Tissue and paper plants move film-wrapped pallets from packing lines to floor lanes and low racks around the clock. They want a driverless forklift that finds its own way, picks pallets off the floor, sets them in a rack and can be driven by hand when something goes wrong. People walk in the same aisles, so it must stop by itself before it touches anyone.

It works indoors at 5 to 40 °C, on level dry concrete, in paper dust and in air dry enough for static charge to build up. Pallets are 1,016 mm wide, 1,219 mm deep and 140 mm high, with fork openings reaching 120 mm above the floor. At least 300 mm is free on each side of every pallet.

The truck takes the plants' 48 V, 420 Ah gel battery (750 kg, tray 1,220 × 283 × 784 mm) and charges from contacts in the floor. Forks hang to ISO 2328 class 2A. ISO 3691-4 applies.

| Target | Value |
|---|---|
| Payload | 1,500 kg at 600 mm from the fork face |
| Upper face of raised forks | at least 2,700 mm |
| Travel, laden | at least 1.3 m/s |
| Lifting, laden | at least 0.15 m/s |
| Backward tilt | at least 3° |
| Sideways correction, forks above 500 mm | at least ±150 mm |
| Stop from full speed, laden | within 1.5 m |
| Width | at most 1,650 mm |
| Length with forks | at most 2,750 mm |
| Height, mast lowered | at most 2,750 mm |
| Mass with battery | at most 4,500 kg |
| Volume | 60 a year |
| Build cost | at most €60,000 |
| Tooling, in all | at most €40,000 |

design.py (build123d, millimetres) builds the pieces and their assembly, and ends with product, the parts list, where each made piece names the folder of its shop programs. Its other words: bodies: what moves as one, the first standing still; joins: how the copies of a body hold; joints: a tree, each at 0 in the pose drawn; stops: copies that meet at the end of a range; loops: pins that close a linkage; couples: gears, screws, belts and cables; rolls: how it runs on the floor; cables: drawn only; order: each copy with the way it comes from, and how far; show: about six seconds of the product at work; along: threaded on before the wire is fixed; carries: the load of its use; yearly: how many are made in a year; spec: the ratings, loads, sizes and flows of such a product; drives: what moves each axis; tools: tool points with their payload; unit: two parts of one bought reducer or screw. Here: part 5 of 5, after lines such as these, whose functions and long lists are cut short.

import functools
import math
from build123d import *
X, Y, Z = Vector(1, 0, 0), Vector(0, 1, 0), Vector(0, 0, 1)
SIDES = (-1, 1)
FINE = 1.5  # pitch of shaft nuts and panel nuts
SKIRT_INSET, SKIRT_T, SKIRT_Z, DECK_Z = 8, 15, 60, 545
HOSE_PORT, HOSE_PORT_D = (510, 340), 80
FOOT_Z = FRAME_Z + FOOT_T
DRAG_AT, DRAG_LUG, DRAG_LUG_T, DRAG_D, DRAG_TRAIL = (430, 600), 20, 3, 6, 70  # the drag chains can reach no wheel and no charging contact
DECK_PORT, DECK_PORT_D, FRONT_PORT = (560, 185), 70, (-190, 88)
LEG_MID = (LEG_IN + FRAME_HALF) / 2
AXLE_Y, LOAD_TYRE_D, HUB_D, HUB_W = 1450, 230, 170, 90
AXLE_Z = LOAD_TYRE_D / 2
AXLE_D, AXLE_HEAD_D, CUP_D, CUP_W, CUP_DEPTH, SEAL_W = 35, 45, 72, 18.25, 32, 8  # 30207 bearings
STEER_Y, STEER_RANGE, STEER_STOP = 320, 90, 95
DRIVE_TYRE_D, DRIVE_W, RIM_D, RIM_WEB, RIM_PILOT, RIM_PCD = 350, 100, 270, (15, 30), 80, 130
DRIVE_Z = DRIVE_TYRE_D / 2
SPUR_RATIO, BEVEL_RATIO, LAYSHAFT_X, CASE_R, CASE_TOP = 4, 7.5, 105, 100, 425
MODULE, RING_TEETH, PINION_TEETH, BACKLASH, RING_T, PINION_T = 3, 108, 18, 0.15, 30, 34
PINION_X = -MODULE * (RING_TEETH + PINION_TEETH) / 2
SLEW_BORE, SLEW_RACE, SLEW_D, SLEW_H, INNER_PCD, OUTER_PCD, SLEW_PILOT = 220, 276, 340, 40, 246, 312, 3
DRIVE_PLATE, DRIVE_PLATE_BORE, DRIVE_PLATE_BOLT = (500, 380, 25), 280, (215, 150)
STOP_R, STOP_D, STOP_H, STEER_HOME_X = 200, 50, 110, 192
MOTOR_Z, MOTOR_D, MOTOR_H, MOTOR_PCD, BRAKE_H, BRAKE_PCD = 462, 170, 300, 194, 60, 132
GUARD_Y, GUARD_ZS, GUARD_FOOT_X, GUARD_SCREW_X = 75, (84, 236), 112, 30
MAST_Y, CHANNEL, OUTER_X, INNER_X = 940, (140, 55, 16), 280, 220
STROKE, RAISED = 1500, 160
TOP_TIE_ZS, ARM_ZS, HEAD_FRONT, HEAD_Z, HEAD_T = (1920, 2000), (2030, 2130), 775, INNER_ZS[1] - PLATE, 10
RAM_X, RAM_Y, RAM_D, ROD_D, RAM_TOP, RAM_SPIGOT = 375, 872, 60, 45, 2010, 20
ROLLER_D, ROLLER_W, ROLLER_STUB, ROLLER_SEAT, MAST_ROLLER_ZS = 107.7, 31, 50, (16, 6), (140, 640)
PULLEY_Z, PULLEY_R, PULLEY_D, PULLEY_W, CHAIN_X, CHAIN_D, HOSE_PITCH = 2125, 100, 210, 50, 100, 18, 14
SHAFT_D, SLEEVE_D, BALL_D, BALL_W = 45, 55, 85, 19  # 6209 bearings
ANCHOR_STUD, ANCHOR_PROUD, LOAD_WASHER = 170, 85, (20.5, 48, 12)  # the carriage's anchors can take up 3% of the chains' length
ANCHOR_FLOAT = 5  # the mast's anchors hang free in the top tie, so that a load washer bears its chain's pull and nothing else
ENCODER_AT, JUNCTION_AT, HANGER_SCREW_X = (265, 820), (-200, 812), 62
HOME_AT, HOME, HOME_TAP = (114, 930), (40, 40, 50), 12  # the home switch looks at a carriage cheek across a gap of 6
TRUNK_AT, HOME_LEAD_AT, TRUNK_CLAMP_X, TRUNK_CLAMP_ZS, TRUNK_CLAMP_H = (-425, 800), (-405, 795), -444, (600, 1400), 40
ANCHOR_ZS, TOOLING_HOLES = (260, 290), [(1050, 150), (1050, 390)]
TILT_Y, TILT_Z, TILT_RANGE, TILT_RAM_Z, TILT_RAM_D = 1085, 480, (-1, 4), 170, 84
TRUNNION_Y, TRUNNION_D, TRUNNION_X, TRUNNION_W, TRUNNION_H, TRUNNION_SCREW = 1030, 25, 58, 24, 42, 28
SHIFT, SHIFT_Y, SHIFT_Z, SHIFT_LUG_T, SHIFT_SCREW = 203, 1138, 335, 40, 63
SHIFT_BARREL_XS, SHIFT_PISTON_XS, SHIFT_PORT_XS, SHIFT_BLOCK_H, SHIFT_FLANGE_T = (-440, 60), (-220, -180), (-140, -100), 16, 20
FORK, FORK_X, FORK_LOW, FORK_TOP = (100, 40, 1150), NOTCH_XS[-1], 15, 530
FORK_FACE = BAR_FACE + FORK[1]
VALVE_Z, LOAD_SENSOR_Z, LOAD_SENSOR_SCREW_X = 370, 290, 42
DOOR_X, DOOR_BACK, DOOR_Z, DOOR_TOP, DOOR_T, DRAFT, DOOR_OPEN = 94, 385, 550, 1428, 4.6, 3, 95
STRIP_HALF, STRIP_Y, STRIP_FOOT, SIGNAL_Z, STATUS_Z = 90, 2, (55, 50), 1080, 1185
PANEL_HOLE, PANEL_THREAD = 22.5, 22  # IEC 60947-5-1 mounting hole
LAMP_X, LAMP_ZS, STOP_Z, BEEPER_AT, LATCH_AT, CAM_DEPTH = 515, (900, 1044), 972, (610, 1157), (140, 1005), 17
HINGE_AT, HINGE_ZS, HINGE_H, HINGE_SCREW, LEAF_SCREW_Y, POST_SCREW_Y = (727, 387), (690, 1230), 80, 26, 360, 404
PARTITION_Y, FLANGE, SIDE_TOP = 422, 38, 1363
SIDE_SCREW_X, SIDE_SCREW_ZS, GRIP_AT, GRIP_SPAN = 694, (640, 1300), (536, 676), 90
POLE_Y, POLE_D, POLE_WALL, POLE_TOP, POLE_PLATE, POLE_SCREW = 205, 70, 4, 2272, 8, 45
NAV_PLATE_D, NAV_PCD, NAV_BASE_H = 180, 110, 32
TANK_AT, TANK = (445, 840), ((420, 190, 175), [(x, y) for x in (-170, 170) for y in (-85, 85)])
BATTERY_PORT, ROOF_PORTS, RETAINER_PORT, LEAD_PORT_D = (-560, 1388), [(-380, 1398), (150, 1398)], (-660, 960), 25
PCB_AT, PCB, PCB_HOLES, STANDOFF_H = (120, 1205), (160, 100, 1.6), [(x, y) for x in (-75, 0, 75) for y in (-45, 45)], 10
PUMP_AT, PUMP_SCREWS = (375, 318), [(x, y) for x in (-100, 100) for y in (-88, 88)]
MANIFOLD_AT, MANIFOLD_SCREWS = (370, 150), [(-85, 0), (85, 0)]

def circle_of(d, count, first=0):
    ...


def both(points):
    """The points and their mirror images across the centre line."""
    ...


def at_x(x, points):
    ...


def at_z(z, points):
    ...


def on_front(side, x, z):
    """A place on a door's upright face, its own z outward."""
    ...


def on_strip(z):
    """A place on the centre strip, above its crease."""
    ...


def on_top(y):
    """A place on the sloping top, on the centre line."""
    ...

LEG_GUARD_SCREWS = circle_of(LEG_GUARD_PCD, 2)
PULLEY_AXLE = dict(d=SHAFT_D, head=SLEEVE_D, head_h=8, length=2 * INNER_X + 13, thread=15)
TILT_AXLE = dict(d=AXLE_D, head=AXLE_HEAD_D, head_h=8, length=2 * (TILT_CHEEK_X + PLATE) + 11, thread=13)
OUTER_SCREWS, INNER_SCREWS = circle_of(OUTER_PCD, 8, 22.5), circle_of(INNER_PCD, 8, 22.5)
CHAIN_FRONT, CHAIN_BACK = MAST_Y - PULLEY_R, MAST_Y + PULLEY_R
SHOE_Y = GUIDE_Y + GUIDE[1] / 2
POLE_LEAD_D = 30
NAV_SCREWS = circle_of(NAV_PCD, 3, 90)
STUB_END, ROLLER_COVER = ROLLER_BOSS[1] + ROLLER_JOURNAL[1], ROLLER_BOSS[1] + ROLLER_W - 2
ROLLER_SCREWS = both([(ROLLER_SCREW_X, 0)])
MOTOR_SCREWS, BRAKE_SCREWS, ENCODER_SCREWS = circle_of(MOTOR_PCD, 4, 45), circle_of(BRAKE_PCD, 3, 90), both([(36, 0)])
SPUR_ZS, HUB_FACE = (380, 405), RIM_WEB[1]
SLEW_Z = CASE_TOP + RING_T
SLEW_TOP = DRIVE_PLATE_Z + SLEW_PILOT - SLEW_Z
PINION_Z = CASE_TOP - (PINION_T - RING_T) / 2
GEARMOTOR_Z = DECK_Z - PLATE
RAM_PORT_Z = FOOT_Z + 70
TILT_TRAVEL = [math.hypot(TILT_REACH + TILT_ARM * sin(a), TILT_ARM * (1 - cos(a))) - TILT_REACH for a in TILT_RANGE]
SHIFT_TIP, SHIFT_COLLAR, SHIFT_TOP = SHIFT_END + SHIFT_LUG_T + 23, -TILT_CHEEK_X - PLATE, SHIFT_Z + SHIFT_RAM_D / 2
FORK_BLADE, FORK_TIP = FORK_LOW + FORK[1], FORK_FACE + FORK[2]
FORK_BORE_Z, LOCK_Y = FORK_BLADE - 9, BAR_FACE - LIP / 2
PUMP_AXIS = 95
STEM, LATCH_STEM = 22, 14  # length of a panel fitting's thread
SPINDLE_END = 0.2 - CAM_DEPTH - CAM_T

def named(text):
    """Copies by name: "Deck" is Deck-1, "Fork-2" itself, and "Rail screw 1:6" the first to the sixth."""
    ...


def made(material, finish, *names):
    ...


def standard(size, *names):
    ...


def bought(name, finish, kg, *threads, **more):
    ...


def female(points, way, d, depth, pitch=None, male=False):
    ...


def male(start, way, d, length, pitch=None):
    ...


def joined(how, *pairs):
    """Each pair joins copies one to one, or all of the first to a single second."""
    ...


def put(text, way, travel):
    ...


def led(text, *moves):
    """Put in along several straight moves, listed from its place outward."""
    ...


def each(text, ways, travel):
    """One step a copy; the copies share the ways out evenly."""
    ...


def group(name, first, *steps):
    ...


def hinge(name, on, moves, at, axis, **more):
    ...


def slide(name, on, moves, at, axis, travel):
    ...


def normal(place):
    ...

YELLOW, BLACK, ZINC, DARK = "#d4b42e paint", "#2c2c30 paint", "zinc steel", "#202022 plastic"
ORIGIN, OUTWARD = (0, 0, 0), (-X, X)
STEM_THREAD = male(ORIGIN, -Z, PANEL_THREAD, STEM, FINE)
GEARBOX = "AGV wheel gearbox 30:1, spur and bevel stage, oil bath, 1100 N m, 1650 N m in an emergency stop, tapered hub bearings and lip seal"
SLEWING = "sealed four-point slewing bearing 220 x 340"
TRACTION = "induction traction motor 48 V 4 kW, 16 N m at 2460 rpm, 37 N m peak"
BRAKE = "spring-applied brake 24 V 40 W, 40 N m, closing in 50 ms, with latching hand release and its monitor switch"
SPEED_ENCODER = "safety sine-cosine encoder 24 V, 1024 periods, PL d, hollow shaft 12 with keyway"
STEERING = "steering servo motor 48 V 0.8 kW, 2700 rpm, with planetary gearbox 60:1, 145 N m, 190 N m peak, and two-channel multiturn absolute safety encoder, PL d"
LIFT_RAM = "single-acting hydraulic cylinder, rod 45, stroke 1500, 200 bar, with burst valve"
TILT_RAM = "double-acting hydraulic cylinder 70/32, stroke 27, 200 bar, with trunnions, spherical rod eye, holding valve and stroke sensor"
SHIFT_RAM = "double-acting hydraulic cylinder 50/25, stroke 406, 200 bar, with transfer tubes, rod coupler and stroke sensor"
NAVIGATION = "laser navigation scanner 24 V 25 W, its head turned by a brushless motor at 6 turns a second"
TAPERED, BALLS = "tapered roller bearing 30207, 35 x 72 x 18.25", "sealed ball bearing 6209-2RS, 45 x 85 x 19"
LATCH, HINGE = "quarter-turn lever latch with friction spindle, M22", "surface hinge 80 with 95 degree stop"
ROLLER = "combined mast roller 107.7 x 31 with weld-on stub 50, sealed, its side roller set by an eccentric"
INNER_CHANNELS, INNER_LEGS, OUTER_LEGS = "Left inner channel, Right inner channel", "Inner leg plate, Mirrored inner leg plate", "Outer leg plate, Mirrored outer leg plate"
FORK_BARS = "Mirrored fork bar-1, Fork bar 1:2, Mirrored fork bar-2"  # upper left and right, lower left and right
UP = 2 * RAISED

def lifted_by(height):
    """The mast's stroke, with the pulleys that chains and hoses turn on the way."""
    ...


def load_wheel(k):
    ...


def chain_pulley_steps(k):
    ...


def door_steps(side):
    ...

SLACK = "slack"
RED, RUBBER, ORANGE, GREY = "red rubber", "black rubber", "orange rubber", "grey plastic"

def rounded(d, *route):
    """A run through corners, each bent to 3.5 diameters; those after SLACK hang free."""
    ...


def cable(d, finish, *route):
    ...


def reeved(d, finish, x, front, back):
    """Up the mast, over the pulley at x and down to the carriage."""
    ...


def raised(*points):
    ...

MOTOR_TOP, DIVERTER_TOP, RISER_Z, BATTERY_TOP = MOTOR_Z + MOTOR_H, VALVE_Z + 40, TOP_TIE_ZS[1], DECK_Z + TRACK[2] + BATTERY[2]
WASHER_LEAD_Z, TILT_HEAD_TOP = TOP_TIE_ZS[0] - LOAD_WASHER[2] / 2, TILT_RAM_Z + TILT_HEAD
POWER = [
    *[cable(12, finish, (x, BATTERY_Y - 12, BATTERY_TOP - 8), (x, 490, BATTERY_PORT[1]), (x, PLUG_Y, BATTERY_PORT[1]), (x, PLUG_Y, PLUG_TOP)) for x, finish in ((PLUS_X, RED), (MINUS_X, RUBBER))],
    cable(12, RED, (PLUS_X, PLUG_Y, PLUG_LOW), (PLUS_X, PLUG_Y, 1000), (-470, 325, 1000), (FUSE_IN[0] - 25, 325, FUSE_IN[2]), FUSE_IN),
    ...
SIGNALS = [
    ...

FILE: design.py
    cable(5, RUBBER, (HOME_AT[0], HOME_AT[1] - HOME[1] / 2, FOOT_Z + 4), (HOME_AT[0], 815, FOOT_Z + 4), (*HOME_LEAD_AT, FOOT_Z + 4), (*HOME_LEAD_AT, 1750), (JUNCTION_AT[0] - 50, 800, 1750)),
    cable(6, RUBBER, (JUNCTION_AT[0] + 50, 797, 1890), (ENCODER_AT[0] - 50, 800, 1890)),
    *[cable(4, RUBBER, (s * CHAIN_X, CHAIN_FRONT - LOAD_WASHER[1] / 2, WASHER_LEAD_Z), (s * CHAIN_X, 790, WASHER_LEAD_Z), (s * CHAIN_X - 20, 790, z), (JUNCTION_AT[0] + 50, 790, z)) for s, z in ((-1, 1860), (1, 1874))],
    cable(1.5, "steel", (*ENCODER_AT, TOP_TIE_ZS[0]), "inner mast", (*ENCODER_AT, ARM_ZS[0] + RAISED)),

    reeved(10, RUBBER, 0, rounded(10, (-170, JUNCTION_AT[1], TOP_TIE_ZS[0] - 190), (-170, JUNCTION_AT[1], 1650), (0, 815, 1650), (0, 815, 1750), (0, CHAIN_FRONT, 1860), (0, CHAIN_FRONT, RISER_Z)), DIVERTER_TOP),
    cable(5, RUBBER, "carriage", *raised((30, 1058, VALVE_Z - 40), (30, 1058, 262), (30, 1036, 240)), "tilt barrel", *raised((30, 1036, TILT_HEAD_TOP))),
    cable(5, RUBBER, "carriage", *raised((25, 1066, 350), (25, 1090, 350)), SLACK, *raised((25, 1095, 420), (55, 1125, 420)), "tilt frame", *raised((55, SHIFT_Y, 390), (55, SHIFT_Y, SHIFT_TOP))),
    # A standing loop gives the side shift its slack
    cable(7, RUBBER, "carriage", *raised((32, 1056, DIVERTER_TOP), (32, 1056, 600)), SLACK, *raised((32, 1075, 800)), "fork frame", *raised((45, 1120, 860), (45, 1178, 800), (45, 1178, 385), (45, 1205, 350), (45, 1205, LOAD_SENSOR_Z + 30))),
    *[cable(4, RUBBER, "fork frame", *raised((s * FORK_X, FORK_TIP - 42, FORK_BORE_Z), (s * FORK_X, 1212, FORK_BORE_Z), (s * 200, 1212, FORK_BORE_Z), (x, 1238, FORK_BORE_Z), (x, 1238, 220), (x, 1205, 220), (x, 1205, LOAD_SENSOR_Z - 30)))
      for s, x in ((-1, 40), (1, 56))],
]

HOSES = [
    cable(26, RUBBER, (600, PUMP_AT[1], TANK_AT[1] - 75), (600, PUMP_AT[1], DECK_Z + PUMP_AXIS + 50)),  # G3/4 suction
    cable(16, RUBBER, (618, PUMP_AT[1] - 42, 640), (618, 128, 640), (MANIFOLD_AT[0] + 70, 125, 635)),  # G1/2 pressure
    cable(16, RUBBER, (MANIFOLD_AT[0] - 70, 160, 635), (230, 160, 635), (270, 165, TANK_AT[1]), (270, PARTITION_Y - TANK[0][2], TANK_AT[1])),
    *[cable(16, RUBBER, *start, (s * 545, 171, 605), (s * 545, 171, 318), (s * 525, 690, 318), (s * 525, RAM_Y, 318), (s * 525, RAM_Y, RAM_PORT_Z), (s * (RAM_X + RAM_D / 2), RAM_Y, RAM_PORT_Z))
      for s, start in ((-1, [(MANIFOLD_AT[0] - 70, 125, 605), (-400, 125, 605)]), (1, [(MANIFOLD_AT[0] + 70, 160, 605)]))],
    *[reeved(12, RUBBER, x, rounded(12, (MANIFOLD_AT[0] + 70, *port), (*drop, port[1]), (*drop, z), (through + 12, 680, z), (through, y, z), (150, y, z), (x, CHAIN_FRONT, z), (x, CHAIN_FRONT, RISER_Z)), DIVERTER_TOP)
      for x, port, drop, through, y, z in ((-HOSE_PITCH, (160, 642), (570, 167), 505, 815, 338), (HOSE_PITCH, (180, 628), (558, 205), 492, 805, 360))],
    *[cable(9, RUBBER, "carriage", *raised((12 * s, 1058, VALVE_Z - 40), (12 * s, 1058, 265), (12 * s, 1038, 238)), "tilt barrel", *raised((12 * s, 1038, TILT_HEAD_TOP))) for s in SIDES],
    *[cable(9, RUBBER, "carriage", *raised((x, 1066, z), (x, 1102, z)), SLACK, *raised((end / 2, 1110, z + 45)), "tilt frame", *raised((end, SHIFT_Y, 425), (end, SHIFT_Y, SHIFT_TOP + SHIFT_BLOCK_H)))
      for (x, z), end in zip(((-28, 385), (-10, 400)), SHIFT_PORT_XS)],
]

CHAINS = [reeved(CHAIN_D, "blackened steel", s * CHAIN_X, [("chassis", (s * CHAIN_X, CHAIN_FRONT, RISER_Z + ANCHOR_FLOAT + 18), Z)], ANCHOR_ZS[1] + ANCHOR_PROUD + 18) for s in SIDES]  # leaf chain LH1044

DRAG_Y = DRAG_AT[1] + DRAG_LUG - DRAG_LUG_T / 2
DRAG_CHAINS = [cable(DRAG_D, "steel", *at_x(s * DRAG_AT[0], [(DRAG_Y, SKIRT_Z - DRAG_LUG), (DRAG_Y, DRAG_D / 2), (DRAG_Y + DRAG_TRAIL, DRAG_D / 2)])) for s in SIDES]

product = {
    "name": "Laser-guided pallet forklift",
    "yearly": 60,
    "pieces": {
        **made("mild steel S235", BLACK, "Base plate", "Bulkhead", "Skirt", "Deck", "Roof ledge", "Leg hood", "Scanner shelf", "Scanner bracket", "Head hood", "Chain keeper", "Cable stand", "Backrest", "Pole foot", "Pole", "Scanner plate"),
        **made("structural steel S355", BLACK, "Portal", "Foot plate", "Inner leg plate", "Mirrored inner leg plate", "Outer leg plate", "Mirrored outer leg plate", "Axle nut", "Drive rim", "Outer channel", "Lower tie", "Upper tie", "Top tie", "Ram collar", "Left inner channel", "Right inner channel", "Mast brace", "Ram arm",
               "Head plate", "Carriage cheek", "Carriage web", "Anchor plate", "Guide rail", "Tilt cheek", "Tilt lug", "Fork bar", "Mirrored fork bar", "Centre upright", "Hook plate", "End upright", "Shift lug", "Backrest post", "Battery retainer", "Pole bracket", "Pendant holder"),
        "Drive plate": {**made("structural steel S355", BLACK, "Drive plate")["Drive plate"], "threads": female([(STEER_HOME_X, 0, 0)], Z, 12, DRIVE_PLATE[2], 1)},
        **made("steel C45", "blackened steel", "Anti-tip pad", "Wheel hub", "Wheel spacer", "Bearing spacer", "Steer stop", "Chain pulley"),
        **made("alloy steel 42CrMo4", "blackened steel", "Wheel axle", "Tilt pin", "Ring gear", "Steer pinion"),
        **{name: {**made("alloy steel 42CrMo4", "blackened steel", name)[name], "threads": male((0, 0, axle["length"]), -Z, axle["d"], axle["thread"], FINE)}
           for name, axle in (("Pulley axle", PULLEY_AXLE), ("Tilt axle", TILT_AXLE))},
        **made("mild steel S235", ZINC, "Inner sleeve", "Outer sleeve", "Panel spacer", "Latch cam"),
        **made("steel DC01", YELLOW, "Partition", "Centre strip", "Door keeper", "Roof", "Left side panel", "Right side panel"),
        **made("steel DC01", BLACK, "Hatch", "Filter cover"),
        **made("galvanised steel DX51D", ZINC, "Electrical panel"),
        **made("aluminium 5052-H32", "#e4e4dc paint", "Button panel", "Display panel"),
        **made("aluminium 6063-T6", "aluminium", "Heat plate"),
        **made("aluminium 6063-T6", BLACK, "Left bumper rail", "Right bumper rail"),
        **made("rubber EPDM", "#a0923c rubber", "Bumper"),
        **made("rubber EPDM", "black rubber", "Bumper cap", "Tail cap"),
        **made("phosphor bronze", "bronze", "Tilt bush", "Slide shoe"),
        **made("acetal (POM)", DARK, "Hose pulley"),
        **made("ABS", "#d4b42e plastic", "Left door", "Right door"),
        **made("FR4", "green", "Output board"),
        **standard("ISO4017 M20x80", "Mast bolt"),
        **standard("ISO4017 M12x30", "Wheel bolt", "Backrest bolt"),
        **standard("ISO4017 M10x25", "Retainer bolt"),
        **standard("ISO4762 M16x130", "Rod screw"),
        **standard("ISO4762 M16x45", "Drive plate screw"),
        **standard("ISO4762 M16x35", "Pad screw"),
        **standard("ISO4762 M12x40", "Ram foot screw"),
        **standard("ISO4762 M12x30", "Outer ring screw", "Steer stop screw"),
        **standard("ISO4762 M10x120", "Axle screw"),
        **standard("ISO4762 M10x80", "Inner ring screw"),
        **standard("ISO4762 M10x60", "Tilt barrel screw"),
        **standard("ISO4762 M10x40", "Collar screw"),
        **standard("ISO4762 M10x35", "Shift barrel screw"),
        **standard("ISO4762 M8x80", "Upper shoe screw"),
        **standard("ISO4762 M8x70", "Brake screw"),
        **standard("ISO4762 M8x30", "Motor screw", "Gearmotor screw", "Lower shoe screw"),
        **standard("ISO4762 M8x25", "Collector screw", "Diverter screw", "Deck screw", "Stand screw"),
        **standard("ISO4762 M8x20", "Pinion screw", "Partition screw", "Track screw", "Strip screw", "Pole screw", "Drag chain screw"),
        **standard("ISO4762 M6x60", "Side rear screw"),
        **standard("ISO4762 M6x50", "Heat plate screw", "Cable clamp screw"),
        **standard("ISO4762 M6x30", "Panel screw", "Scanner bracket screw", "Lead clamp screw"),
        **standard("ISO4762 M6x20", "Hanger screw", "Load sensor screw", "Navigation scanner screw", "Fan screw", "Hose clamp screw", "Charging contactor screw"),
        **standard("ISO4762 M6x16", "Controller screw", "Plug screw", "Fuse screw", "Tank screw", "Computer screw", "Buffer screw"),
        **standard("ISO4762 M6x12", "Safety scanner screw"),
        **standard("ISO4762 M6x10", "Side front screw", "Tray screw"),
        **standard("ISO4762 M5x16", "Home switch screw"),
        **standard("ISO4762 M5x10", "Cam screw"),
        **standard("ISO4762 M4x10", "Encoder screw"),
        **standard("ISO4762 M3x6", "Board screw"),
        **standard("ISO10642 M5x16", "Roller screw"),
        **standard("ISO7380 M8x20", "Chain keeper screw"),
        **standard("ISO7380 M8x12", "Pole bracket screw"),
        **standard("ISO7380 M6x20", "Leg scanner screw"),
        **standard("ISO7380 M6x16", "Rail screw", "Hatch screw", "Filter cover screw"),
        **standard("ISO7380 M6x12", "Roof screw"),
        **standard("ISO7380 M5x16", "Clip screw", "Leaf screw", "Holder screw"),
        **standard("ISO7380 M5x12", "Grip screw"),
        **standard("ISO7380 M5x8", "Mounting rail screw", "Post screw"),
        **standard("ISO7380 M4x16", "Console screw"),
        **standard("ISO4026 M8x25", "Axle set screw"),
        **standard("ISO4032 M20", "Anchor nut", "Anchor locknut"),
        **standard("ISO4035 M12x1", "Switch nut"),
        **standard("ISO7040 M16", "Shift rod nut"),
        **standard("ISO7040 M5", "Clip nut", "Leaf nut"),
        **standard("ISO10511 M4", "Console nut"),
        **standard("ISO7089 M5", "Clip washer", "Leaf washer"),
        **standard("ISO7089 M4", "Console washer"),
        **standard("CLINCH M6", "Partition nut", "Computer nut", "Side nut", "Scanner bracket nut"),
        **standard("CLINCH M5", "Post nut", "Mounting rail nut", "Holder nut"),
        "Grease nipple": bought("grease nipple DIN 71412 A, M6 x 1", ZINC, 0.003, male(ORIGIN, -Z, 6, 5.5)),
        **{name: bought("panel nut M22 x 1.5", DARK, 0.004, female([ORIGIN], Z, PANEL_THREAD, 6, FINE))
           for name in ("Signal lamp nut", "Roof nut", "Console fitting nut", "Lamp nut", "Stop button nut", "Beeper nut", "Latch nut")},
        "Tilt axle nut": bought("shaft nut KMK 7, M35 x 1.5, with locking screw", "steel", 0.07, female([ORIGIN], Z, AXLE_D, 9, FINE)),
        "Pulley axle nut": bought("shaft nut KMK 9, M45 x 1.5, with locking screw", "steel", 0.12, female([ORIGIN], Z, SHAFT_D, 10, FINE)),
        "Pinion washer": bought("washer 8.4 x 35 x 3", ZINC, 0.02),
        "Tilt shim": bought("shim rings DIN 988 35 x 45, a pack of 0.5 to 5.5, chosen at assembly", "steel", 0.015),
        "Cam washer": bought("washer ISO 7093 5.3 x 15 x 1.2", ZINC, 0.002),
        "Circlip": bought("circlip DIN 471 25 x 1.2", "blackened steel", 0.003),
        "Standoff": bought("hexagon standoff M3 x 10, male and female", "brass", 0.002, male(ORIGIN, -Z, 3, 6), female([(0, 0, STANDOFF_H)], -Z, 3, 7)),
        "Load tyre": bought("press-on polyurethane tyre 230 x 90 x 170 with steel band", "#a8502c plastic", 3.6),
        "Drive tyre": bought("press-on polyurethane tyre 350 x 100 x 270 with steel band", "#a8502c plastic", 8),
        "Bearing cup": bought(TAPERED, "steel", 0.13),
        "Bearing cone": bought(TAPERED, "steel", 0.2),
        "Wheel seal": bought("radial lip seal 45 x 72 x 8, NBR", "black rubber", 0.04, material="rubber NBR"),
        "Pulley bearing outer": bought(BALLS, "steel", 0.25),
        "Pulley bearing inner": bought(BALLS, "steel", 0.16),
        "Roller stub": bought("weld-on stub 60 for a combined mast roller, with boss 70 and pilot 16", "steel", 0.7, female(at_z(STUB_END, ROLLER_SCREWS), -Z, 5, 14), material="structural steel S355"),
        "Mast roller": bought(ROLLER.replace("weld-on stub 50", "bore 60 and screwed cover"), "steel", 1.7),
        "Carriage roller": bought(ROLLER, "steel", 2.5),
        "Gearbox case": bought(GEARBOX, "#4a5560 paint", 38, female(at_z(CASE_TOP, INNER_SCREWS), -Z, 10, 16), female(at_z(MOTOR_Z, MOTOR_SCREWS), -Z, 8, 20)),
        "Gearbox input": bought(GEARBOX, "steel", 0.7),
        "Gearbox layshaft": bought(GEARBOX, "steel", 5),
        "Gearbox output": bought(GEARBOX, "steel", 9, female(at_z(HUB_FACE, circle_of(RIM_PCD, 5)), Z, 12, 17.5)),
        "Slewing inner ring": bought(SLEWING, "steel", 7),
        "Slewing outer ring": bought(SLEWING, "steel", 9.5, female(at_z(SLEW_TOP, OUTER_SCREWS), -Z, 12, 30)),
        "Traction stator": bought(TRACTION, "#3c4650 paint", 24, female(at_z(MOTOR_H, BRAKE_SCREWS), -Z, 8, 16)),
        "Traction rotor": bought(TRACTION, "steel", 12),
        "Brake body": bought(BRAKE, ZINC, 5.5, female(at_z(BRAKE_H, ENCODER_SCREWS), -Z, 4, 10)),
        "Brake disc": bought(BRAKE, "steel", 0.4),
        "Motor encoder": bought(SPEED_ENCODER, DARK, 0.25),
        "Encoder hub": bought(SPEED_ENCODER, "steel", 0.06),
        "Steer gearmotor": bought(STEERING, "#3c4650 paint", 10.5),
        "Steer output shaft": bought(STEERING, "steel", 1.3, female([(0, 0, PINION_Z + 1 - GEARMOTOR_Z)], Z, 8, 22)),
        "Steer home switch": bought("inductive proximity switch M12 x 110, 24 V", "chrome", 0.06, male(ORIGIN, Z, 12, 110, 1)),
        "Battery switch": bought("inductive proximity switch M12 x 40, 24 V", "chrome", 0.03, male(ORIGIN, Z, 12, 40, 1)),
        "Lift home switch": bought("inductive block sensor 24 V, 40 x 40, range 15", DARK, 0.13),
        "Lift barrel": bought(LIFT_RAM, BLACK, 15, female([(0, 0, FOOT_Z - 10)], Z, 12, 28)),
        "Lift rod": bought(LIFT_RAM, "chrome", 20, female([(0, 0, ARM_ZS[0])], -Z, 16, 36)),
        "Tilt barrel": bought(TILT_RAM, BLACK, 4.8),
        "Tilt rod": bought(TILT_RAM, "chrome", 1.9),
        "Trunnion bracket": bought("cylinder trunnion bracket 25, with PTFE-lined bush", "blackened steel", 0.5),
        "Shift barrel": bought(SHIFT_RAM, BLACK, 6.2),
        "Shift rod": bought(SHIFT_RAM, "chrome", 2.7, male((0, 0, SHIFT_TIP), -Z, 16, 30)),
        "Chain anchor": bought("leaf chain anchor M20 for LH1044", ZINC, 0.6, male((0, 0, -ANCHOR_STUD), Z, 20, ANCHOR_STUD - 15)),
        "Chain load washer": bought("ring load cell for M20, 20 kN, 24 V, 4 to 20 mA", "steel", 0.15),
        "Fork": bought("forged fork ISO 2328 class 2A, 100 x 40 x 1150, bored for a tip sensor", BLACK, 50, material="alloy steel 42CrMo4"),
        "Fork lock pin": bought("fork locking pin, class 2, sprung", ZINC, 0.08),
        "Fork tip sensor": bought("photoelectric sensor 8 mm, 24 V", "chrome", 0.02),
        "Load sensor": bought("laser distance sensor 24 V, load presence and position", "#d8b400 plastic", 0.25),
        "Height encoder": bought("two-channel safety draw-wire encoder 2 m, 24 V, PL d, CAN and twice 4 to 20 mA", DARK, 1.6),
        "Junction box": bought("junction box IP65 with 24 terminals", "#4a3c40 plastic", 0.8),
        "Pump set": bought("hydraulic gear pump 19 L/min with induction motor 48 V 6 kW, on rubber mounts", "#3c4650 paint", 42),
        "Valve manifold": bought("hydraulic valve manifold 24 V: check, relief 150 bar, lift or auxiliary selector, proportional lowering valve, hand valve for emergency lowering with its own throttle, auxiliary reversing valve", "aluminium", 5.5),
        "Diverter valve": bought("hydraulic 6/2 diverter valve 24 V with sensor terminals", ZINC, 2.2),
        "Oil tank": bought("hydraulic tank 10 L with return filter and breather, filled", "#d8d8d0 plastic", 11),
        "Battery": bought("valve-regulated gel lead-acid traction battery 48 V 420 Ah, DIN 43531 C tray", "#50545a paint", 750),
        "Roller track": bought("roller track 1200 x 50 x 25, 8 kN", ZINC, 5),
        "Battery plug": bought("battery connector pair 350 A, keyed for 48 V, on its mounting plate", DARK, 0.9),
        "Charging collector": bought("sprung charging collector 48 V 150 A, two contacts", "copper", 1.5),
        "Drag chain lug": bought("antistatic drag chain, stainless, 100 long, on an angle lug for M8", "steel", 0.025),
        "Main fuse": bought("fuse holder 80 V with slow main fuse 300 A and control fuse 20 A", DARK, 0.3),
        "Contactor": bought("line contactor 48 V 400 A, coil 24 V, with mirror contact", DARK, 0.9),
        "Charging contactor": bought("line contactor 48 V 250 A, coil 24 V", DARK, 0.9),
        "Traction controller": bought("induction motor controller 48 V 350 A, CAN, precharge and enable inputs, brake output", "#26282c plastic", 2.8),
        "Pump controller": bought("induction motor controller 48 V 350 A, CAN, precharge and enable inputs", "#26282c plastic", 2.8),
        "Steering controller": bought("steering controller 48 V 70 A with its own 50 A fuse, CAN, precharge and enable inputs", "#26282c plastic", 1.2),
        "Vehicle computer": bought("AGV vehicle computer 24 V 30 W, CAN", "aluminium", 3),
        "Mounting rail": bought("mounting rail EN 60715 35 x 7.5", ZINC, 0.18),
        "Key relay": bought("DC relay 60 V 20 A, coil 48 V, rail clip", "#909498 plastic", 0.2),
        "Converter": bought("DC converter 48 V to 24 V 480 W, rail clip", "aluminium", 1.3),
        "Fuse terminals": bought("fused terminal block 24 V and 48 V, 12 ways, rail clip", "#909498 plastic", 0.3),
        "Safety relay": bought("configurable two-channel safety relay 24 V, PL d, with speed and steering angle monitors, encoder output, analogue inputs and force-guided contacts, rail clip", "#e0c000 plastic", 0.5),
        "Input module": bought("CAN input module 24 V, 32 ways, rail clip", "#909498 plastic", 0.4),
        "Radio modem": bought("radio modem 24 V 5 W, rail clip", "#30507c plastic", 0.3),
        "Fan": bought("cross-flow fan 24 V 15 W, 150 m3/h, with cassette guides", ZINC, 1.2),
        "Fan filter": bought("filter cassette G3, 327 x 73 x 15, with pull tab", "#d8d8d0 plastic", 0.08),
        "Horn": bought("horn 24 V 30 W", DARK, 0.4),
        "Safety scanner": bought("safety laser scanner 24 V 8 W, two zones", "#202020 plastic", 1.2, female(both([(GUARD_SCREW_X, 0, GUARD_ZS[1])]), -Z, 6, 12)),
        "Leg scanner": bought("compact safety laser scanner 24 V 5 W, 270 degrees, switched zones", "#d8c850 plastic", 0.6, female(at_z(0, LEG_GUARD_SCREWS), Z, 6, 12)),
        "Navigation scanner base": bought(NAVIGATION, "#6a6e72 paint", 1.6, female(at_z(0, NAV_SCREWS), Z, 6, 14)),
        "Navigation scanner head": bought(NAVIGATION, "#38343c plastic", 1.2),
        "Ribbon switch": bought("safety ribbon switch 24 V, four-wire, self-adhesive", DARK, 0.15),
        "Leg buffer": bought("foam safety bumper 187 x 70 x 170 with four-wire switch 24 V, on a steel back", "#c8b860 plastic", 1.2),
        "Signal lamp": bought("amber LED signal bar 24 V 2 W, M22", "#8a4a14 plastic", 0.08, STEM_THREAD),
        "Status lamp": bought("amber LED lamp 24 V 1 W, M22", "#8a4a14 plastic", 0.03, STEM_THREAD),
        "Roof lamp": bought("amber flashing beacon 24 V 5 W, M22", "#ffb060 plastic", 0.15, STEM_THREAD),
        "Door lamp": bought("amber and red LED lamp 24 V 2 W, M22, with gasket", "#ff9a5c plastic", 0.06, STEM_THREAD),
        "Beeper": bought("beeper 24 V 1 W, M22", "#4a3418 plastic", 0.03, STEM_THREAD),
        "Stop button": bought("emergency stop button, head 40, two NC contacts, M22", "#b01818 plastic", 0.07, STEM_THREAD),
        "Push button": bought("push button 24 V, M22", "#1c2c2c plastic", 0.03, STEM_THREAD),
        "Key switch": bought("key switch 60 V: off, automatic, manual; M22", DARK, 0.07, STEM_THREAD),
        "Display": bought("text display 24 V 5 W, M22 mounting", "#3c4044 plastic", 0.4, STEM_THREAD),
        "Pendant socket": bought("12-pole socket with plug and strain relief, M22", DARK, 0.06, STEM_THREAD),
        "Pendant": bought("pendant 24 V with two-channel stop button and hold-to-run grip", DARK, 0.6, female([ORIGIN], Z, 5, 12)),
        "Pendant magnet": bought("ferrite pot magnet 32 x 7, 80 N, with M5 stud", ZINC, 0.03, male(ORIGIN, Z, 5, 9)),
        "Aerial": bought("low-profile radio aerial, M22", DARK, 0.12, STEM_THREAD),
        "Latch body": bought(LATCH, DARK, 0.04, male(ORIGIN, -Z, PANEL_THREAD, LATCH_STEM, FINE)),
        "Latch handle": bought(LATCH, DARK, 0.06, female([(0, 0, SPINDLE_END)], Z, 5, 12)),
        "Hinge door leaf": bought(HINGE, YELLOW, 0.09),
        "Hinge post leaf": bought(HINGE, YELLOW, 0.11),
        "Cord clip": bought("cord clip for 10 mm cable", DARK, 0.03),
        "Panel grip": bought("bridge handle, holes 90 apart", DARK, 0.04, female([(0, s * GRIP_SPAN / 2, 0) for s in SIDES], Z, 5, 12)),
        **{f"{name} grommet": bought(f"cable grommet for a hole of {d}", "black rubber", kg, material="rubber EPDM")
           for name, d, kg in (("Partition", LEAD_PORT_D, 0.003), ("Skirt", LEAD_PORT_D, 0.006), ("Deck", DECK_PORT_D, 0.02), ("Pole", POLE_LEAD_D, 0.008), ("Portal", HOSE_PORT_D, 0.04))},
        "Port trim": bought("edge protection strip for 3 mm sheet, cut to length", "black rubber", 0.01, material="rubber EPDM"),
        "Hose clamp": bought("split hose clamp for three lines, 12, 10 and 12", DARK, 0.06),
        "Cable clamp": bought("split cable clamp for two lines, 12 and 5", DARK, 0.06),
        "Lead clamp": bought("split cable clamp for five lines, three of 10 and two of 5", DARK, 0.07),
        "Cable tray": bought("cable tray 92 wide with divider and wall flange, cut to length", ZINC, 0.7),
        "Door seal": bought("self-adhesive foam seal 16 x 11", "black rubber", 0.02, material="foam"),
        "Pallet": bought("block pallet 1219 x 1016", "#7a5a44 paint", 25, material="pine", prop=True),
        "Load": bought("unit load of cases of tissue", "#7c6458 paint", 150, prop=True),
    },
    "bodies": {
        "chassis": named("Base plate"),
        "steering unit": named("Gearbox case, Ring gear, Slewing inner ring, Inner ring screw 1:8, Traction stator, Motor screw 1:4, Brake body, Brake screw 1:3, Motor encoder, Encoder screw 1:2"),
        "drive wheel": named("Gearbox output, Drive rim, Drive tyre, Wheel bolt 1:5"),
        "layshaft": named("Gearbox layshaft"),
        "traction rotor": named("Traction rotor, Gearbox input, Brake disc, Encoder hub"),
        "steer pinion": named("Steer output shaft, Steer pinion, Pinion washer, Pinion screw"),
        "left wheel": named("Wheel hub-1, Load tyre-1, Bearing cup 1:2, Wheel seal 1:2"),
        "right wheel": named("Wheel hub-2, Load tyre-2, Bearing cup 3:4, Wheel seal 3:4"),
        "inner mast": named("Left inner channel, Right inner channel, Mast brace 1:3, Ram arm 1:2, Head hood, Head plate, Chain keeper, Chain keeper screw 1:4, Roller stub 1:4, Mast roller 1:4, Roller screw 1:8, Lift rod 1:2, Rod screw 1:2, Pulley bearing inner 1:4, Inner sleeve 1:2, Outer sleeve 1:2, Pulley axle, Pulley axle nut"),
        "left pulley": named("Chain pulley-1, Pulley bearing outer 1:2"),
        "right pulley": named("Chain pulley-2, Pulley bearing outer 3:4"),
        "hose pulley": named("Hose pulley"),
        "carriage": named("Carriage cheek 1:2, Carriage web, Anchor plate, Carriage roller 1:4, Tilt bush 1:2, Grease nipple 1:2, Trunnion bracket 1:2, Tilt barrel screw 1:4, Diverter valve, Diverter screw 1:2, Chain anchor 3:4, Anchor nut 3:4, Anchor locknut 3:6"),
        "tilt barrel": named("Tilt barrel"),
        "tilt ram": named("Tilt rod"),
        "tilt frame": named("Guide rail 1:2, Tilt cheek 1:2, Tilt lug 1:2, Tilt pin, Circlip, Tilt shim 1:2, Tilt axle, Tilt axle nut, Axle set screw 1:2, Shift barrel, Shift barrel screw 1:2"),
        "fork frame": named("Fork bar 1:2, Mirrored fork bar 1:2, Centre upright, Hook plate 1:2, End upright, Shift lug, Slide shoe 1:4, Grease nipple 3:6, Upper shoe screw 1:2, Lower shoe screw 1:2, Shift rod, Shift rod nut, Load sensor, Load sensor screw 1:2, "
                            "Fork 1:2, Fork lock pin 1:2, Fork tip sensor 1:2, Backrest post 1:2, Backrest, Backrest bolt 1:4, Pallet, Load"),
        "scanner head": named("Navigation scanner head"),
        "left door": named("Left door, Button panel, Console screw 1:4, Console washer 1:4, Console nut 1:4, Push button 1:7, Key switch, Console fitting nut 1:8, Door lamp 1:2, Lamp nut 1:2, Stop button-1, Stop button nut-1, Beeper-1, Beeper nut-1, "
                           "Latch body-1, Latch nut-1, Cord clip, Clip screw 1:2, Clip washer 1:2, Clip nut 1:2, Hinge door leaf 1:2, Leaf screw 1:4, Leaf washer 1:4, Leaf nut 1:4"),
        "right door": named("Right door, Display panel, Console screw 5:8, Console washer 5:8, Console nut 5:8, Push button-8, Display, Pendant socket, Console fitting nut 9:11, Door lamp 3:4, Lamp nut 3:4, Stop button-2, Stop button nut-2, Beeper-2, "
                            "Beeper nut-2, Latch body-2, Latch nut-2, Hinge door leaf 3:4, Leaf screw 5:8, Leaf washer 5:8, Leaf nut 5:8"),
        "left handle": named("Latch handle-1, Latch cam-1, Cam washer-1, Cam screw-1"),
        "right handle": named("Latch handle-2, Latch cam-2, Cam washer-2, Cam screw-2"),
    },
    "joins": [
        # Screws in tapped holes go in with medium threadlocker, and M10 and over are grade 10.9
        *joined("weld", ("Bulkhead 1:2, Portal, Skirt", "Base plate"), ("Bulkhead 1:2, Skirt, Deck, Roof ledge, Foot plate", "Portal"), ("Deck", "Skirt"), (OUTER_LEGS, "Portal"),
                (INNER_LEGS, "Portal"), (INNER_LEGS, "Foot plate"), ("Leg hood 1:2", INNER_LEGS), ("Leg hood 1:2", OUTER_LEGS), ("Scanner shelf 1:2", "Leg hood 1:2"), ("Axle nut 1:2", OUTER_LEGS),
                *[("Outer channel 1:2", tie) for tie in ("Lower tie", "Upper tie", "Top tie")],
                *[(INNER_CHANNELS, tie) for tie in named("Mast brace 1:3, Head plate")], ("Ram arm 1:2", INNER_CHANNELS), ("Ram arm 1:2, Head plate", "Head hood"), ("Roller stub 1:4", INNER_CHANNELS),
                ("Carriage cheek 1:2, Anchor plate", "Carriage web"), ("Carriage cheek 1:2", "Anchor plate"), ("Carriage roller 1:4", "Carriage cheek 1:2"),
                ("Tilt cheek 1:2, Tilt lug 1:2", "Guide rail-1"), ("Tilt cheek 1:2", "Guide rail-2"),
                (FORK_BARS, "Centre upright"), (FORK_BARS, "Hook plate 1:2"), (FORK_BARS, "End upright, Shift lug"), ("Backrest post 1:2", "Backrest"),
                ("Pole foot, Scanner plate", "Pole"), ("Door keeper", "Centre strip")),
        *joined("press", ("Load tyre 1:2", "Wheel hub 1:2"), ("Bearing cup 1:2, Wheel seal 1:2", "Wheel hub-1"), ("Bearing cup 3:4, Wheel seal 3:4", "Wheel hub-2"), ("Drive tyre", "Drive rim"),
                ("Brake disc", "Traction rotor"), ("Pulley bearing outer 1:2", "Chain pulley-1"), ("Pulley bearing outer 3:4", "Chain pulley-2"), ("Tilt bush 1:2", "Carriage cheek 1:2")),
        *joined("press", ("Partition nut 1:21, Post nut 1:8", "Partition"), ("Computer nut 1:4, Mounting rail nut 1:2", "Electrical panel"), ("Side nut 1:4", "Left side panel"), ("Side nut 5:8", "Right side panel"),
                ("Holder nut 1:2", "Roof"), ("Scanner bracket nut 1:2", "Scanner bracket")),
        *joined("glue", ("Ribbon switch-1, Bumper cap-1, Tail cap-1", "Left bumper rail"), ("Ribbon switch-2, Bumper cap-2, Tail cap-2", "Right bumper rail"), ("Door seal 1:2", "Door keeper"), ("Fork tip sensor 1:2", "Fork 1:2")),
        *joined("clamp", ("Key relay, Converter, Fuse terminals, Safety relay, Input module, Radio modem", "Mounting rail")),
        *joined("snap", ("Circlip", "Tilt pin")),
        *joined("magnet", ("Pendant magnet", "Pendant holder")),
        *joined("rests", ("Load", "Pallet"), ("Fork lock pin 1:2", "Fork 1:2")),  # a lock pin is captive, and sprung into its notch
    ],
    "joints": [
        hinge("steer", "chassis", "steering unit", (0, STEER_Y, SLEW_Z + SLEW_H / 2), Z, range=[-STEER_RANGE, STEER_RANGE]),
        hinge("drive", "steering unit", "drive wheel", (0, STEER_Y, DRIVE_Z), X),
        hinge("layshaft", "steering unit", "layshaft", (LAYSHAFT_X, STEER_Y, SPUR_ZS[0]), Z),
        hinge("traction rotor", "steering unit", "traction rotor", (0, STEER_Y, MOTOR_Z), Z),
        hinge("steer pinion", "chassis", "steer pinion", (PINION_X, STEER_Y, GEARMOTOR_Z), Z),
        hinge("left wheel", "chassis", "left wheel", (-LEG_MID, AXLE_Y, AXLE_Z), X),
        hinge("right wheel", "chassis", "right wheel", (LEG_MID, AXLE_Y, AXLE_Z), X),
        # The chains double the mast's stroke: the forks rise 3,000
        slide("lift", "chassis", "inner mast", (0, MAST_Y, MAST_ROLLER_ZS[1] + RAISED), Z, (-RAISED, STROKE - RAISED)),
        slide("carriage", "inner mast", "carriage", (0, MAST_Y, VALVE_Z + UP), Z, (-RAISED, STROKE - RAISED)),
        *[hinge(name, "inner mast", name, (x, MAST_Y, PULLEY_Z + RAISED), X) for name, x in (("left pulley", -CHAIN_X), ("right pulley", CHAIN_X), ("hose pulley", 0))],
        # The pallet clears the wheel hoods from 320 of fork lift. Below 350 the controller keeps side shift within 40 of centre and allows no forward tilt,
        # and it stops lowering at 350 until the forks are centred
        hinge("tilt", "carriage", "tilt frame", (0, TILT_Y, TILT_Z + UP), X, range=list(TILT_RANGE)),
        hinge("tilt barrel", "carriage", "tilt barrel", (0, TRUNNION_Y, TILT_RAM_Z + UP), X),
        slide("tilt ram", "tilt barrel", "tilt ram", (0, TRUNNION_Y, TILT_RAM_Z + UP), Y, TILT_TRAVEL),
        slide("side shift", "tilt frame", "fork frame", (0, SHOE_Y, SHIFT_Z + UP), X, (-SHIFT, SHIFT)),
        hinge("scan", "chassis", "scanner head", (0, POLE_Y, POLE_TOP + NAV_BASE_H), Z),
        # The pendant's cord is unplugged before a door is opened
        *[joint for s, k, name in ((-1, 1, "left"), (1, 2, "right")) for joint in (
            hinge(f"{name} door", "chassis", f"{name} door", (s * HINGE_AT[0], HINGE_AT[1], HINGE_ZS[0]), s * Z, range=[0, DOOR_OPEN], after={f"{name} handle": 90}, holds_by="hand"),
            hinge(f"{name} handle", f"{name} door", f"{name} handle", on_front(s, *LATCH_AT).position, s * -normal(on_front(s, *LATCH_AT)), range=[0, 90], holds_by=named(f"Latch handle-{k}, Latch body-{k}")))],
    ],
    "stops": [
        *[{"joint": joint, "at": at, "between": named(pair)} for joint, ends, pair in (
            ("lift", (-RAISED, STROKE - RAISED), "Lift rod, Lift barrel"), ("side shift", (-SHIFT, SHIFT), "Shift rod, Shift barrel")) for at in ends],
        {"joint": "left door", "at": DOOR_OPEN, "between": named("Hinge door leaf-1, Hinge post leaf-1")},
        {"joint": "right door", "at": DOOR_OPEN, "between": named("Hinge door leaf-3, Hinge post leaf-3")},
    ],
    "loops": [{"between": ["tilt frame", "tilt ram"], "at": [0, TILT_Y, TILT_RAM_Z + UP], "axis": list(X)}],
    "couples": [
        {"follows": "layshaft", "drive": "drive", "ratio": -BEVEL_RATIO, "between": named("Gearbox layshaft, Gearbox output"), "unit": True},
        {"follows": "traction rotor", "drive": "layshaft", "ratio": -SPUR_RATIO, "between": named("Gearbox input, Gearbox layshaft"), "unit": True},
        {"follows": "steer pinion", "drive": "steer", "ratio": -RING_TEETH / PINION_TEETH, "between": named("Steer pinion, Ring gear")},
        {"follows": "carriage", "drive": "lift", "ratio": 1, "cable": True},
    ],
    "rolls": {"along": list(-Y), "wheels": [["drive", "Drive tyre-1"], ["left wheel", "Load tyre-1"], ["right wheel", "Load tyre-2"]], "driven_by": "drive"},
    "drives": [
        {"joint": "drive", "by": named("Traction stator, Traction rotor"), "rated": 450, "peak": 1040, "speed": 490, "brake": True},
        {"joint": "steer", "by": named("Steer gearmotor, Steer output shaft"), "rated": 820, "peak": 1080, "speed": 45},
        {"joint": "lift", "by": named("Lift barrel, Lift rod"), "rated": 44000, "peak": 47000, "speed": 100, "brake": True},
        {"joint": "tilt", "by": named("Tilt barrel, Tilt rod"), "rated": 16700, "peak": 17900, "speed": 2, "brake": True},
        {"joint": "side shift", "by": named("Shift barrel, Shift rod"), "rated": 20600, "peak": 22100, "speed": 50, "brake": True},
        {"joint": "scan", "by": named("Navigation scanner base, Navigation scanner head"), "rated": 0.05, "peak": 0.1, "speed": 2160},
    ],
    "tools": [{"on": "Fork-1", "at": [0, FORK_FACE + 600, FORK_BLADE + UP], "payload_kg": 1500}],

    # 48 V from the battery, 420 Ah: 350 A plug, 300 A fuse and two line contactors in series, on 50 mm2 to the traction and pump controllers (350 A peak each)
    #   and on 6 mm2 to the steering controller (70 A peak, own fuse). The charging collector joins behind the main fuse on 35 mm2, through a contactor
    #   whose coil the pump controller feeds, so that its contacts are dead away from the charger. Neither pole is tied to the frame.
    #   The frame's static charge drains to the floor through a drag chain on each side, whose screw sits in a bare thread of the base plate.
    # 48 V, 20 A from the control fuse through the key relay, whose coil the key switch feeds by way of the terminals and the left door's harness: the converter,
    #   and the controllers' key inputs, which precharge their capacitors before the contactors close. With the key off nothing draws current.
    # Traction motor and pump motor: three 35 mm2 phases each from their controllers. The traction motor's keyed safety encoder goes to the safety relay, which
    #   tests its sine against its cosine, at standstill too, and repeats the count to the traction controller on a cable of its own.
    #   Steering motor: one hybrid cable from the steering controller, and one from its safety encoder to the safety relay.
    # 24 V, 20 A from the converter, through the fused terminals: safety relay, input module, modem, computer and output board,
    #   on one cable with the CAN bus, which runs on to the three controllers. The computer feeds and reads the navigation scanner.
    # Safety relay, inputs, each in two channels: the stop buttons on both doors, the roof and the pendant, and in manual the pendant's hold-to-run grip (door harnesses);
    #   each side's ribbon switch and leg buffer; the front scanner, and the two leg scanners, each of which sees the way forks first and its whole flank;
    #   speed, steering angle and mast height (junction box) from their safety encoders; both chain load washers (junction box);
    #   and the contactors' mirror contacts and the brake's hand release switch, so that it won't reset on a welded contact or a released brake.
    # Speed, direction and steering angle choose the scanners' zones. Laden, the brake gives 1.38 m/s2, 70 ms after a switch opens and 150 ms after a zone is entered:
    #   1.5 m/s, steered less than 10 degrees: the truck stops in 1,040, and the zone is 1,400 long;
    #   0.5 m/s, steered more: the cabinet's corner stops in 210, and the flank zones are 450 wide;
    #   0.3 m/s, above 500 of fork lift or with a zone cut short to enter a pallet: it stops in 54, and the buffers, which switch after 10, stand 84 before the leg scanners;
    #   with a flank zone cut short the corner swings at 0.1 m/s at most and stops in 11, and the side bumper gives 25.
    # Safety relay, outputs, each through two contacts in series. At once: the brake's lead (24 V, 1.7 A, across a varistor), whose return the traction controller switches;
    #   the controllers' enable line; and both rails of the output board's stop loop, which are the manifold valves' only supply. 0.5 s later, without current: both contactor coils.
    #   A slack chain (under 0.8 kN; the empty carriage pulls 1.7) opens only the lowering valve's rail, so that the mast can still lift the slack out.
    # Without power, the manifold's hand valve lowers the load and the brake's hand release frees the truck for towing.
    # Input module: steering and battery switches, console buttons, the key's mode, display and the pendant's direction buttons (door harnesses), and through the mast's
    #   junction box the height encoder, home switch, both stroke sensors, load sensor and fork tip sensors. Fork height is set anew whenever the carriage's lower edge passes
    #   the home switch, with the forks 30 above the floor. What the mast's encoder has gained there is chain wear: at 10 the computer calls for the anchors to be taken up.
    # Output board, fused at 7 A: three manifold valves, horn, fan, beacon, signal bar with status lamp, and the door lamps, beepers and diverter valve by way of the terminals.
    "cables": CHAINS + POWER + SIGNALS + HOSES + DRAG_CHAINS,
    "order": [
        {"put": named("Base plate")}, put("Bulkhead 1:2", Z, 50), put("Portal", Y, 50), put("Skirt", -Y, 750), put("Deck", Z, 50), put("Roof ledge", -Y, 40), put("Foot plate", Y, 50),
        put(INNER_LEGS, Y, 300), put(OUTER_LEGS, Y, 50), put("Leg hood 1:2", Y + Z, 100), put("Scanner shelf 1:2", Y, 30), *each("Axle nut 1:2", OUTWARD, 20),
        put("Fan", -Z, 480), put("Fan screw 1:2", -Z, 25), put("Anti-tip pad 1:2", -Z, 20), put("Pad screw 1:2", -Z, 60),
        put("Charging collector", -Z, 20), put("Collector screw 1:2", -Z, 30), put("Drag chain lug 1:2", -Z, 20), put("Drag chain screw 1:2", -Z, 25), *load_wheel(1), *load_wheel(2),
        group("outer mast", "Lower tie", put("Outer channel 1:2", Y, 100), put("Upper tie", -Y, 100), put("Top tie", -Y, 120), put("Chain anchor 1:2", Z, 180), put("Chain load washer 1:2", -Z, 100), put("Anchor nut 1:2", -Z, 90), put("Anchor locknut 1:2", -Z, 70),
              put("Height encoder, Junction box", -Z, 20), put("Hanger screw 1:4", -Z, 25), put("Hose clamp", Z, 30), put("Hose clamp screw 1:2", Z, 25)),
        put("Portal grommet 1:2", Y, 50), put("Cable clamp 1:2", Y, 20), put("Cable clamp screw 1:2", Y, 60),
        put("@outer mast", Y, 900), put("Mast bolt-1, Mast bolt-3", -Y, 90), led("Mast bolt-2, Mast bolt-4", Y * -330, Z * -250),
        led("Lift barrel-1, Lift rod-1", Z * 15, X * -110, Y * 200), led("Lift barrel-2, Lift rod-2", Z * 15, X * 110, Y * 200), put("Ram foot screw 1:2", -Z, 50),
        *each("Ram collar 1:2", OUTWARD, 40), *each("Collar screw 1:4", OUTWARD, 45), put("Lift home switch", Z, 20), put("Home switch screw 1:2", Z, 25),
        group("carriage", "Carriage web", *each("Carriage cheek 1:2", OUTWARD, 30), put("Anchor plate", Y, 130), *each("Carriage roller 1:4", OUTWARD * 2, 30), *each("Tilt bush 1:2", OUTWARD, 30), put("Grease nipple 1:2", Z, 15),
              group("tilt ram", "Tilt barrel, Tilt rod", *each("Trunnion bracket 1:2", OUTWARD, 30)), put("@tilt ram", Y, 220), put("Tilt barrel screw 1:4", Y, 70), put("Diverter valve", Y, 120), put("Diverter screw 1:2", Y, 30),
              *[step for k in (3, 4) for step in (group(f"anchor {k}", f"Chain anchor-{k}", put(f"Anchor locknut-{k + 2}", -Z, 110)), put(f"@anchor {k}", Z, 100))], put("Anchor nut 3:4", -Z, 100), put("Anchor locknut 3:4", -Z, 80)),
        group("inner mast", "Mast brace", *each(INNER_CHANNELS, OUTWARD, 30), put("Mast brace 2:3", -Y, 30), put("Ram arm 1:2", -Y, 60), put("Head hood", Z, 130), put("Head plate", Z, 30),
              *each("Roller stub 1:4", OUTWARD * 2, 30), *each("Mast roller 1:4", OUTWARD * 2, 40), *each("Roller screw 1:8", OUTWARD * 2, 25),
              led("Outer sleeve-1", X * 60, Y * 120), led("Outer sleeve-2", X * -60, Y * 120), *chain_pulley_steps(1), *chain_pulley_steps(2), put("Inner sleeve 1:2", Y, 120), put("Hose pulley", Y, 200),
              put("Pulley axle", -X, 470), put("Pulley axle nut", X, 20), put("Chain keeper", Z, 60), put("Chain keeper screw 1:4", Z, 25), put("@carriage", -Z, 700)),
        put("@inner mast", Z, 2050), put("Rod screw 1:2", Z, 140),
        group("tilt frame", "Guide rail", put("Tilt cheek 1:2", -Y, 40), put("Guide rail-2", Y, 40), put("Tilt lug 1:2", -Y, 30), put("Shift barrel, Shift rod", Y, 70), put("Shift barrel screw 1:2", -X, 40)),
        put("@tilt frame", Y, 120), put("Tilt shim 1:2", Z, 70), put("Tilt axle", -X, 400), put("Tilt axle nut", X, 20), put("Axle set screw 1:2", Z, 30), put("Tilt pin", -X, 85), put("Circlip", X, 10),
        group("fork frame", "Centre upright", put(FORK_BARS, Y, 60), put("Hook plate 1:2", -Y, 50), put("End upright, Shift lug", -Y, 50), put("Slide shoe 1:4", X, 60), put("Upper shoe screw 1:2", Z, 90),
              put("Lower shoe screw 1:2", -Z, 40), *each("Grease nipple 3:6", (Z, -Z), 15), put("Load sensor", Y, 50), put("Load sensor screw 1:2", X, 25)),
        put("@fork frame", X, 780), put("Shift rod nut", X, 25), *each("Fork 1:2", OUTWARD, 130), put("Fork lock pin 1:2", Z, 50), put("Fork tip sensor 1:2", Y, 50),
        group("backrest", "Backrest", put("Backrest post 1:2", -Y, 20)), put("@backrest", Z, 250), *each("Backrest bolt 1:4", OUTWARD * 2, 40),
        group("safety scanner", "Scanner bracket", put("Scanner bracket nut 1:2", Z, 10), put("Safety scanner", Y, 100), put("Safety scanner screw 1:2", Z, 20)),
        led("@safety scanner", Y * 150, Z * -250), put("Scanner bracket screw 1:2", -Z, 35),
        group("drive unit", "Gearbox case, Gearbox input, Gearbox layshaft, Gearbox output", group("drive wheel", "Drive rim", put("Drive tyre", -X, 110)), put("@drive wheel", -X, 120), put("Wheel bolt 1:5", -X, 70),
              put("Ring gear", Z, 50), put("Slewing inner ring, Slewing outer ring", Z, 30), put("Inner ring screw 1:8", Z, 90), put("Traction stator, Traction rotor", Z, 100), put("Motor screw 1:4", Z, 40),
              put("Brake body, Brake disc", Z, 90), put("Brake screw 1:3", Z, 80), put("Motor encoder, Encoder hub", Z, 30), put("Encoder screw 1:2", Z, 20), put("Drive plate", Z, 380), put("Outer ring screw 1:8", Z, 50),
              put("Steer stop 1:2", -Z, 20), put("Steer stop screw 1:2", Z, 50), put("Steer gearmotor, Steer output shaft", Z, 110), put("Gearmotor screw 1:4", Z, 40),
              put("Steer pinion", -Z, 45), put("Pinion washer", -Z, 20), put("Pinion screw", -Z, 30), put("Steer home switch", Z, 110), put("Switch nut-1", Z, 25)),
        put("@drive unit", -Z, 850), put("Drive plate screw 1:4", -Z, 55),
        put("Deck grommet 1:3", Z, 30), put("Roller track 1:2", Z, 50), put("Track screw 1:4", Z, 50),
        group("partition", "Partition", put("Partition nut 1:18", Y, 10), put("Partition nut 19:21", -Z, 10), put("Post nut 1:4", X, 10), put("Post nut 5:8", -X, 10),
              put("Partition grommet 1:3, Port trim", -Y, 15), put("Heat plate", -Y, 50), put("Heat plate screw 1:4", -Y, 55), put("Traction controller, Pump controller, Steering controller, Contactor 1:2", -Y, 50),
              put("Controller screw 1:16", -Y, 20), put("Battery plug, Main fuse, Oil tank, Cable tray", -Y, 50), put("Plug screw 1:2, Fuse screw 1:2, Tank screw 1:4, Tray screw 1:2", -Y, 50),
              group("electrical panel", "Electrical panel", put("Computer nut 1:4, Mounting rail nut 1:2", Y, 10), put("Mounting rail", -Y, 20), put("Mounting rail screw 1:2", -Y, 20), *each("Radio modem, Input module, Safety relay, Fuse terminals, Converter, Key relay", [-X], 560),
                    put("Vehicle computer", -Y, 20), put("Computer screw 1:4, Standoff 1:6", -Y, 20), put("Output board", -Y, 20), put("Board screw 1:6", -Y, 20)),
              put("Panel spacer 1:4", -Y, 20), put("@electrical panel", -Y, 50), put("Panel screw 1:4", -Y, 40), put("Pole bracket", -Y, 20), put("Pole bracket screw 1:4", Y, 20)),
        put("Pump set, Valve manifold, Horn, Charging contactor", Z, 30), put("Deck screw 1:7, Charging contactor screw 1:2", Z, 30), put("@partition", Z, 900), put("Partition screw 1:4", Z, 30),
        group("cable stand", "Cable stand", put("Lead clamp 1:2", Y, 20), put("Lead clamp screw 1:4", Y, 35)), put("@cable stand", Z, 30), put("Stand screw 1:2", Z, 30),
        group("centre strip", "Centre strip", put("Door keeper", Y, 30), put("Signal lamp", -Y, 30), put("Signal lamp nut", Y, 25),
              put("Status lamp", normal(on_strip(STATUS_Z)), 30), put("Signal lamp nut-2", -normal(on_strip(STATUS_Z)), 25), put("Door seal 1:2", -Y, 30)),
        led("@centre strip", Z * 5, Y * -400), put("Strip screw 1:2", Z, 30),
        group("pole", "Pole foot", put("Pole", Z, 20), put("Scanner plate", Z, 20), put("Navigation scanner base, Navigation scanner head", Z, 20), put("Navigation scanner screw 1:3", -Z, 30)),
        put("@pole", Z, 30), put("Pole screw 1:4", normal(on_top(0)), 30), put("Pole grommet", -normal(on_top(0)), 30),
        group("roof", "Roof", put("Holder nut 1:2", -Z, 10), put("Roof lamp, Stop button-3, Aerial, Pendant holder", Z, 30), put("Roof nut 1:3", -Z, 25), put("Holder screw 1:2", Z, 20)), put("@roof", Z, 80), put("Roof screw 1:6", Z, 20),
        put("Battery retainer-2", Z, 20), put("Retainer bolt 3:4", Z, 30), put("Battery", -X, 1350), put("Battery retainer-1", -X, 120), put("Retainer bolt 1:2", Z, 30), put("Battery switch", -X, 20), put("Switch nut-2", -X, 50),
        *[step for k, side, out in ((1, "Left", -X), (2, "Right", X)) for step in (
            group(f"{side} side", f"{side} side panel", put(f"Side nut {4 * k - 3}:{4 * k - 2}", Y, 10), put(f"Side nut {4 * k - 1}:{4 * k}", -Y, 10),
                  put(f"Panel grip-{k}", out, 20), put(f"Grip screw {2 * k - 1}:{2 * k}", -out, 20)), put(f"@{side} side", out, 60))],
        put("Side front screw 1:4", -Y, 20), put("Side rear screw 1:4", Y, 65), *door_steps(-1), *door_steps(1), group("pendant", "Pendant", put("Pendant magnet", Y, 15)), put("@pendant", -Y, 30),
        *each("Left bumper rail, Right bumper rail", OUTWARD, 20), *each("Rail screw 1:12", OUTWARD, 20), *each("Skirt grommet 1:2", OUTWARD, 30), *each("Ribbon switch 1:2", OUTWARD, 20), put("Tail cap 1:2", Y, 20),
        put("Leg scanner 1:2", Z, 20), put("Leg scanner screw 1:4", -Z, 25), put("Leg buffer 1:2", Y, 100), put("Buffer screw 1:4", Y, 190),
        put("Hatch", X, 20), put("Hatch screw 1:6", X, 20), put("Fan filter", -X, 400), put("Filter cover", -X, 20), put("Filter cover screw 1:4", -X, 20),
        put("Bumper 1:2", -Y, 1470), put("Bumper cap 1:2", -Y, 20), put("Pallet", Y, 1200), put("Load", Y, 1250),
    ],
    "show": [
        {"move": {"drive": 300, "scan": 720}, "seconds": 1.5},
        {"move": {"steer": 60}, "seconds": 0.7},
        {"move": {"steer": 0, **lifted_by(1100), "tilt": 4, "scan": 1800}, "seconds": 2},
        {"move": {"side shift": 200, "tilt": 0}, "seconds": 0.8},
        {"move": {"side shift": 0, **lifted_by(0), "drive": 0, "scan": 2880}, "seconds": 2},
    ],
    "carries": [{"on": named("Fork 1:2"), "newtons": 14700}],
    "spec": {"grams": 4000000, "volts": 48},
}
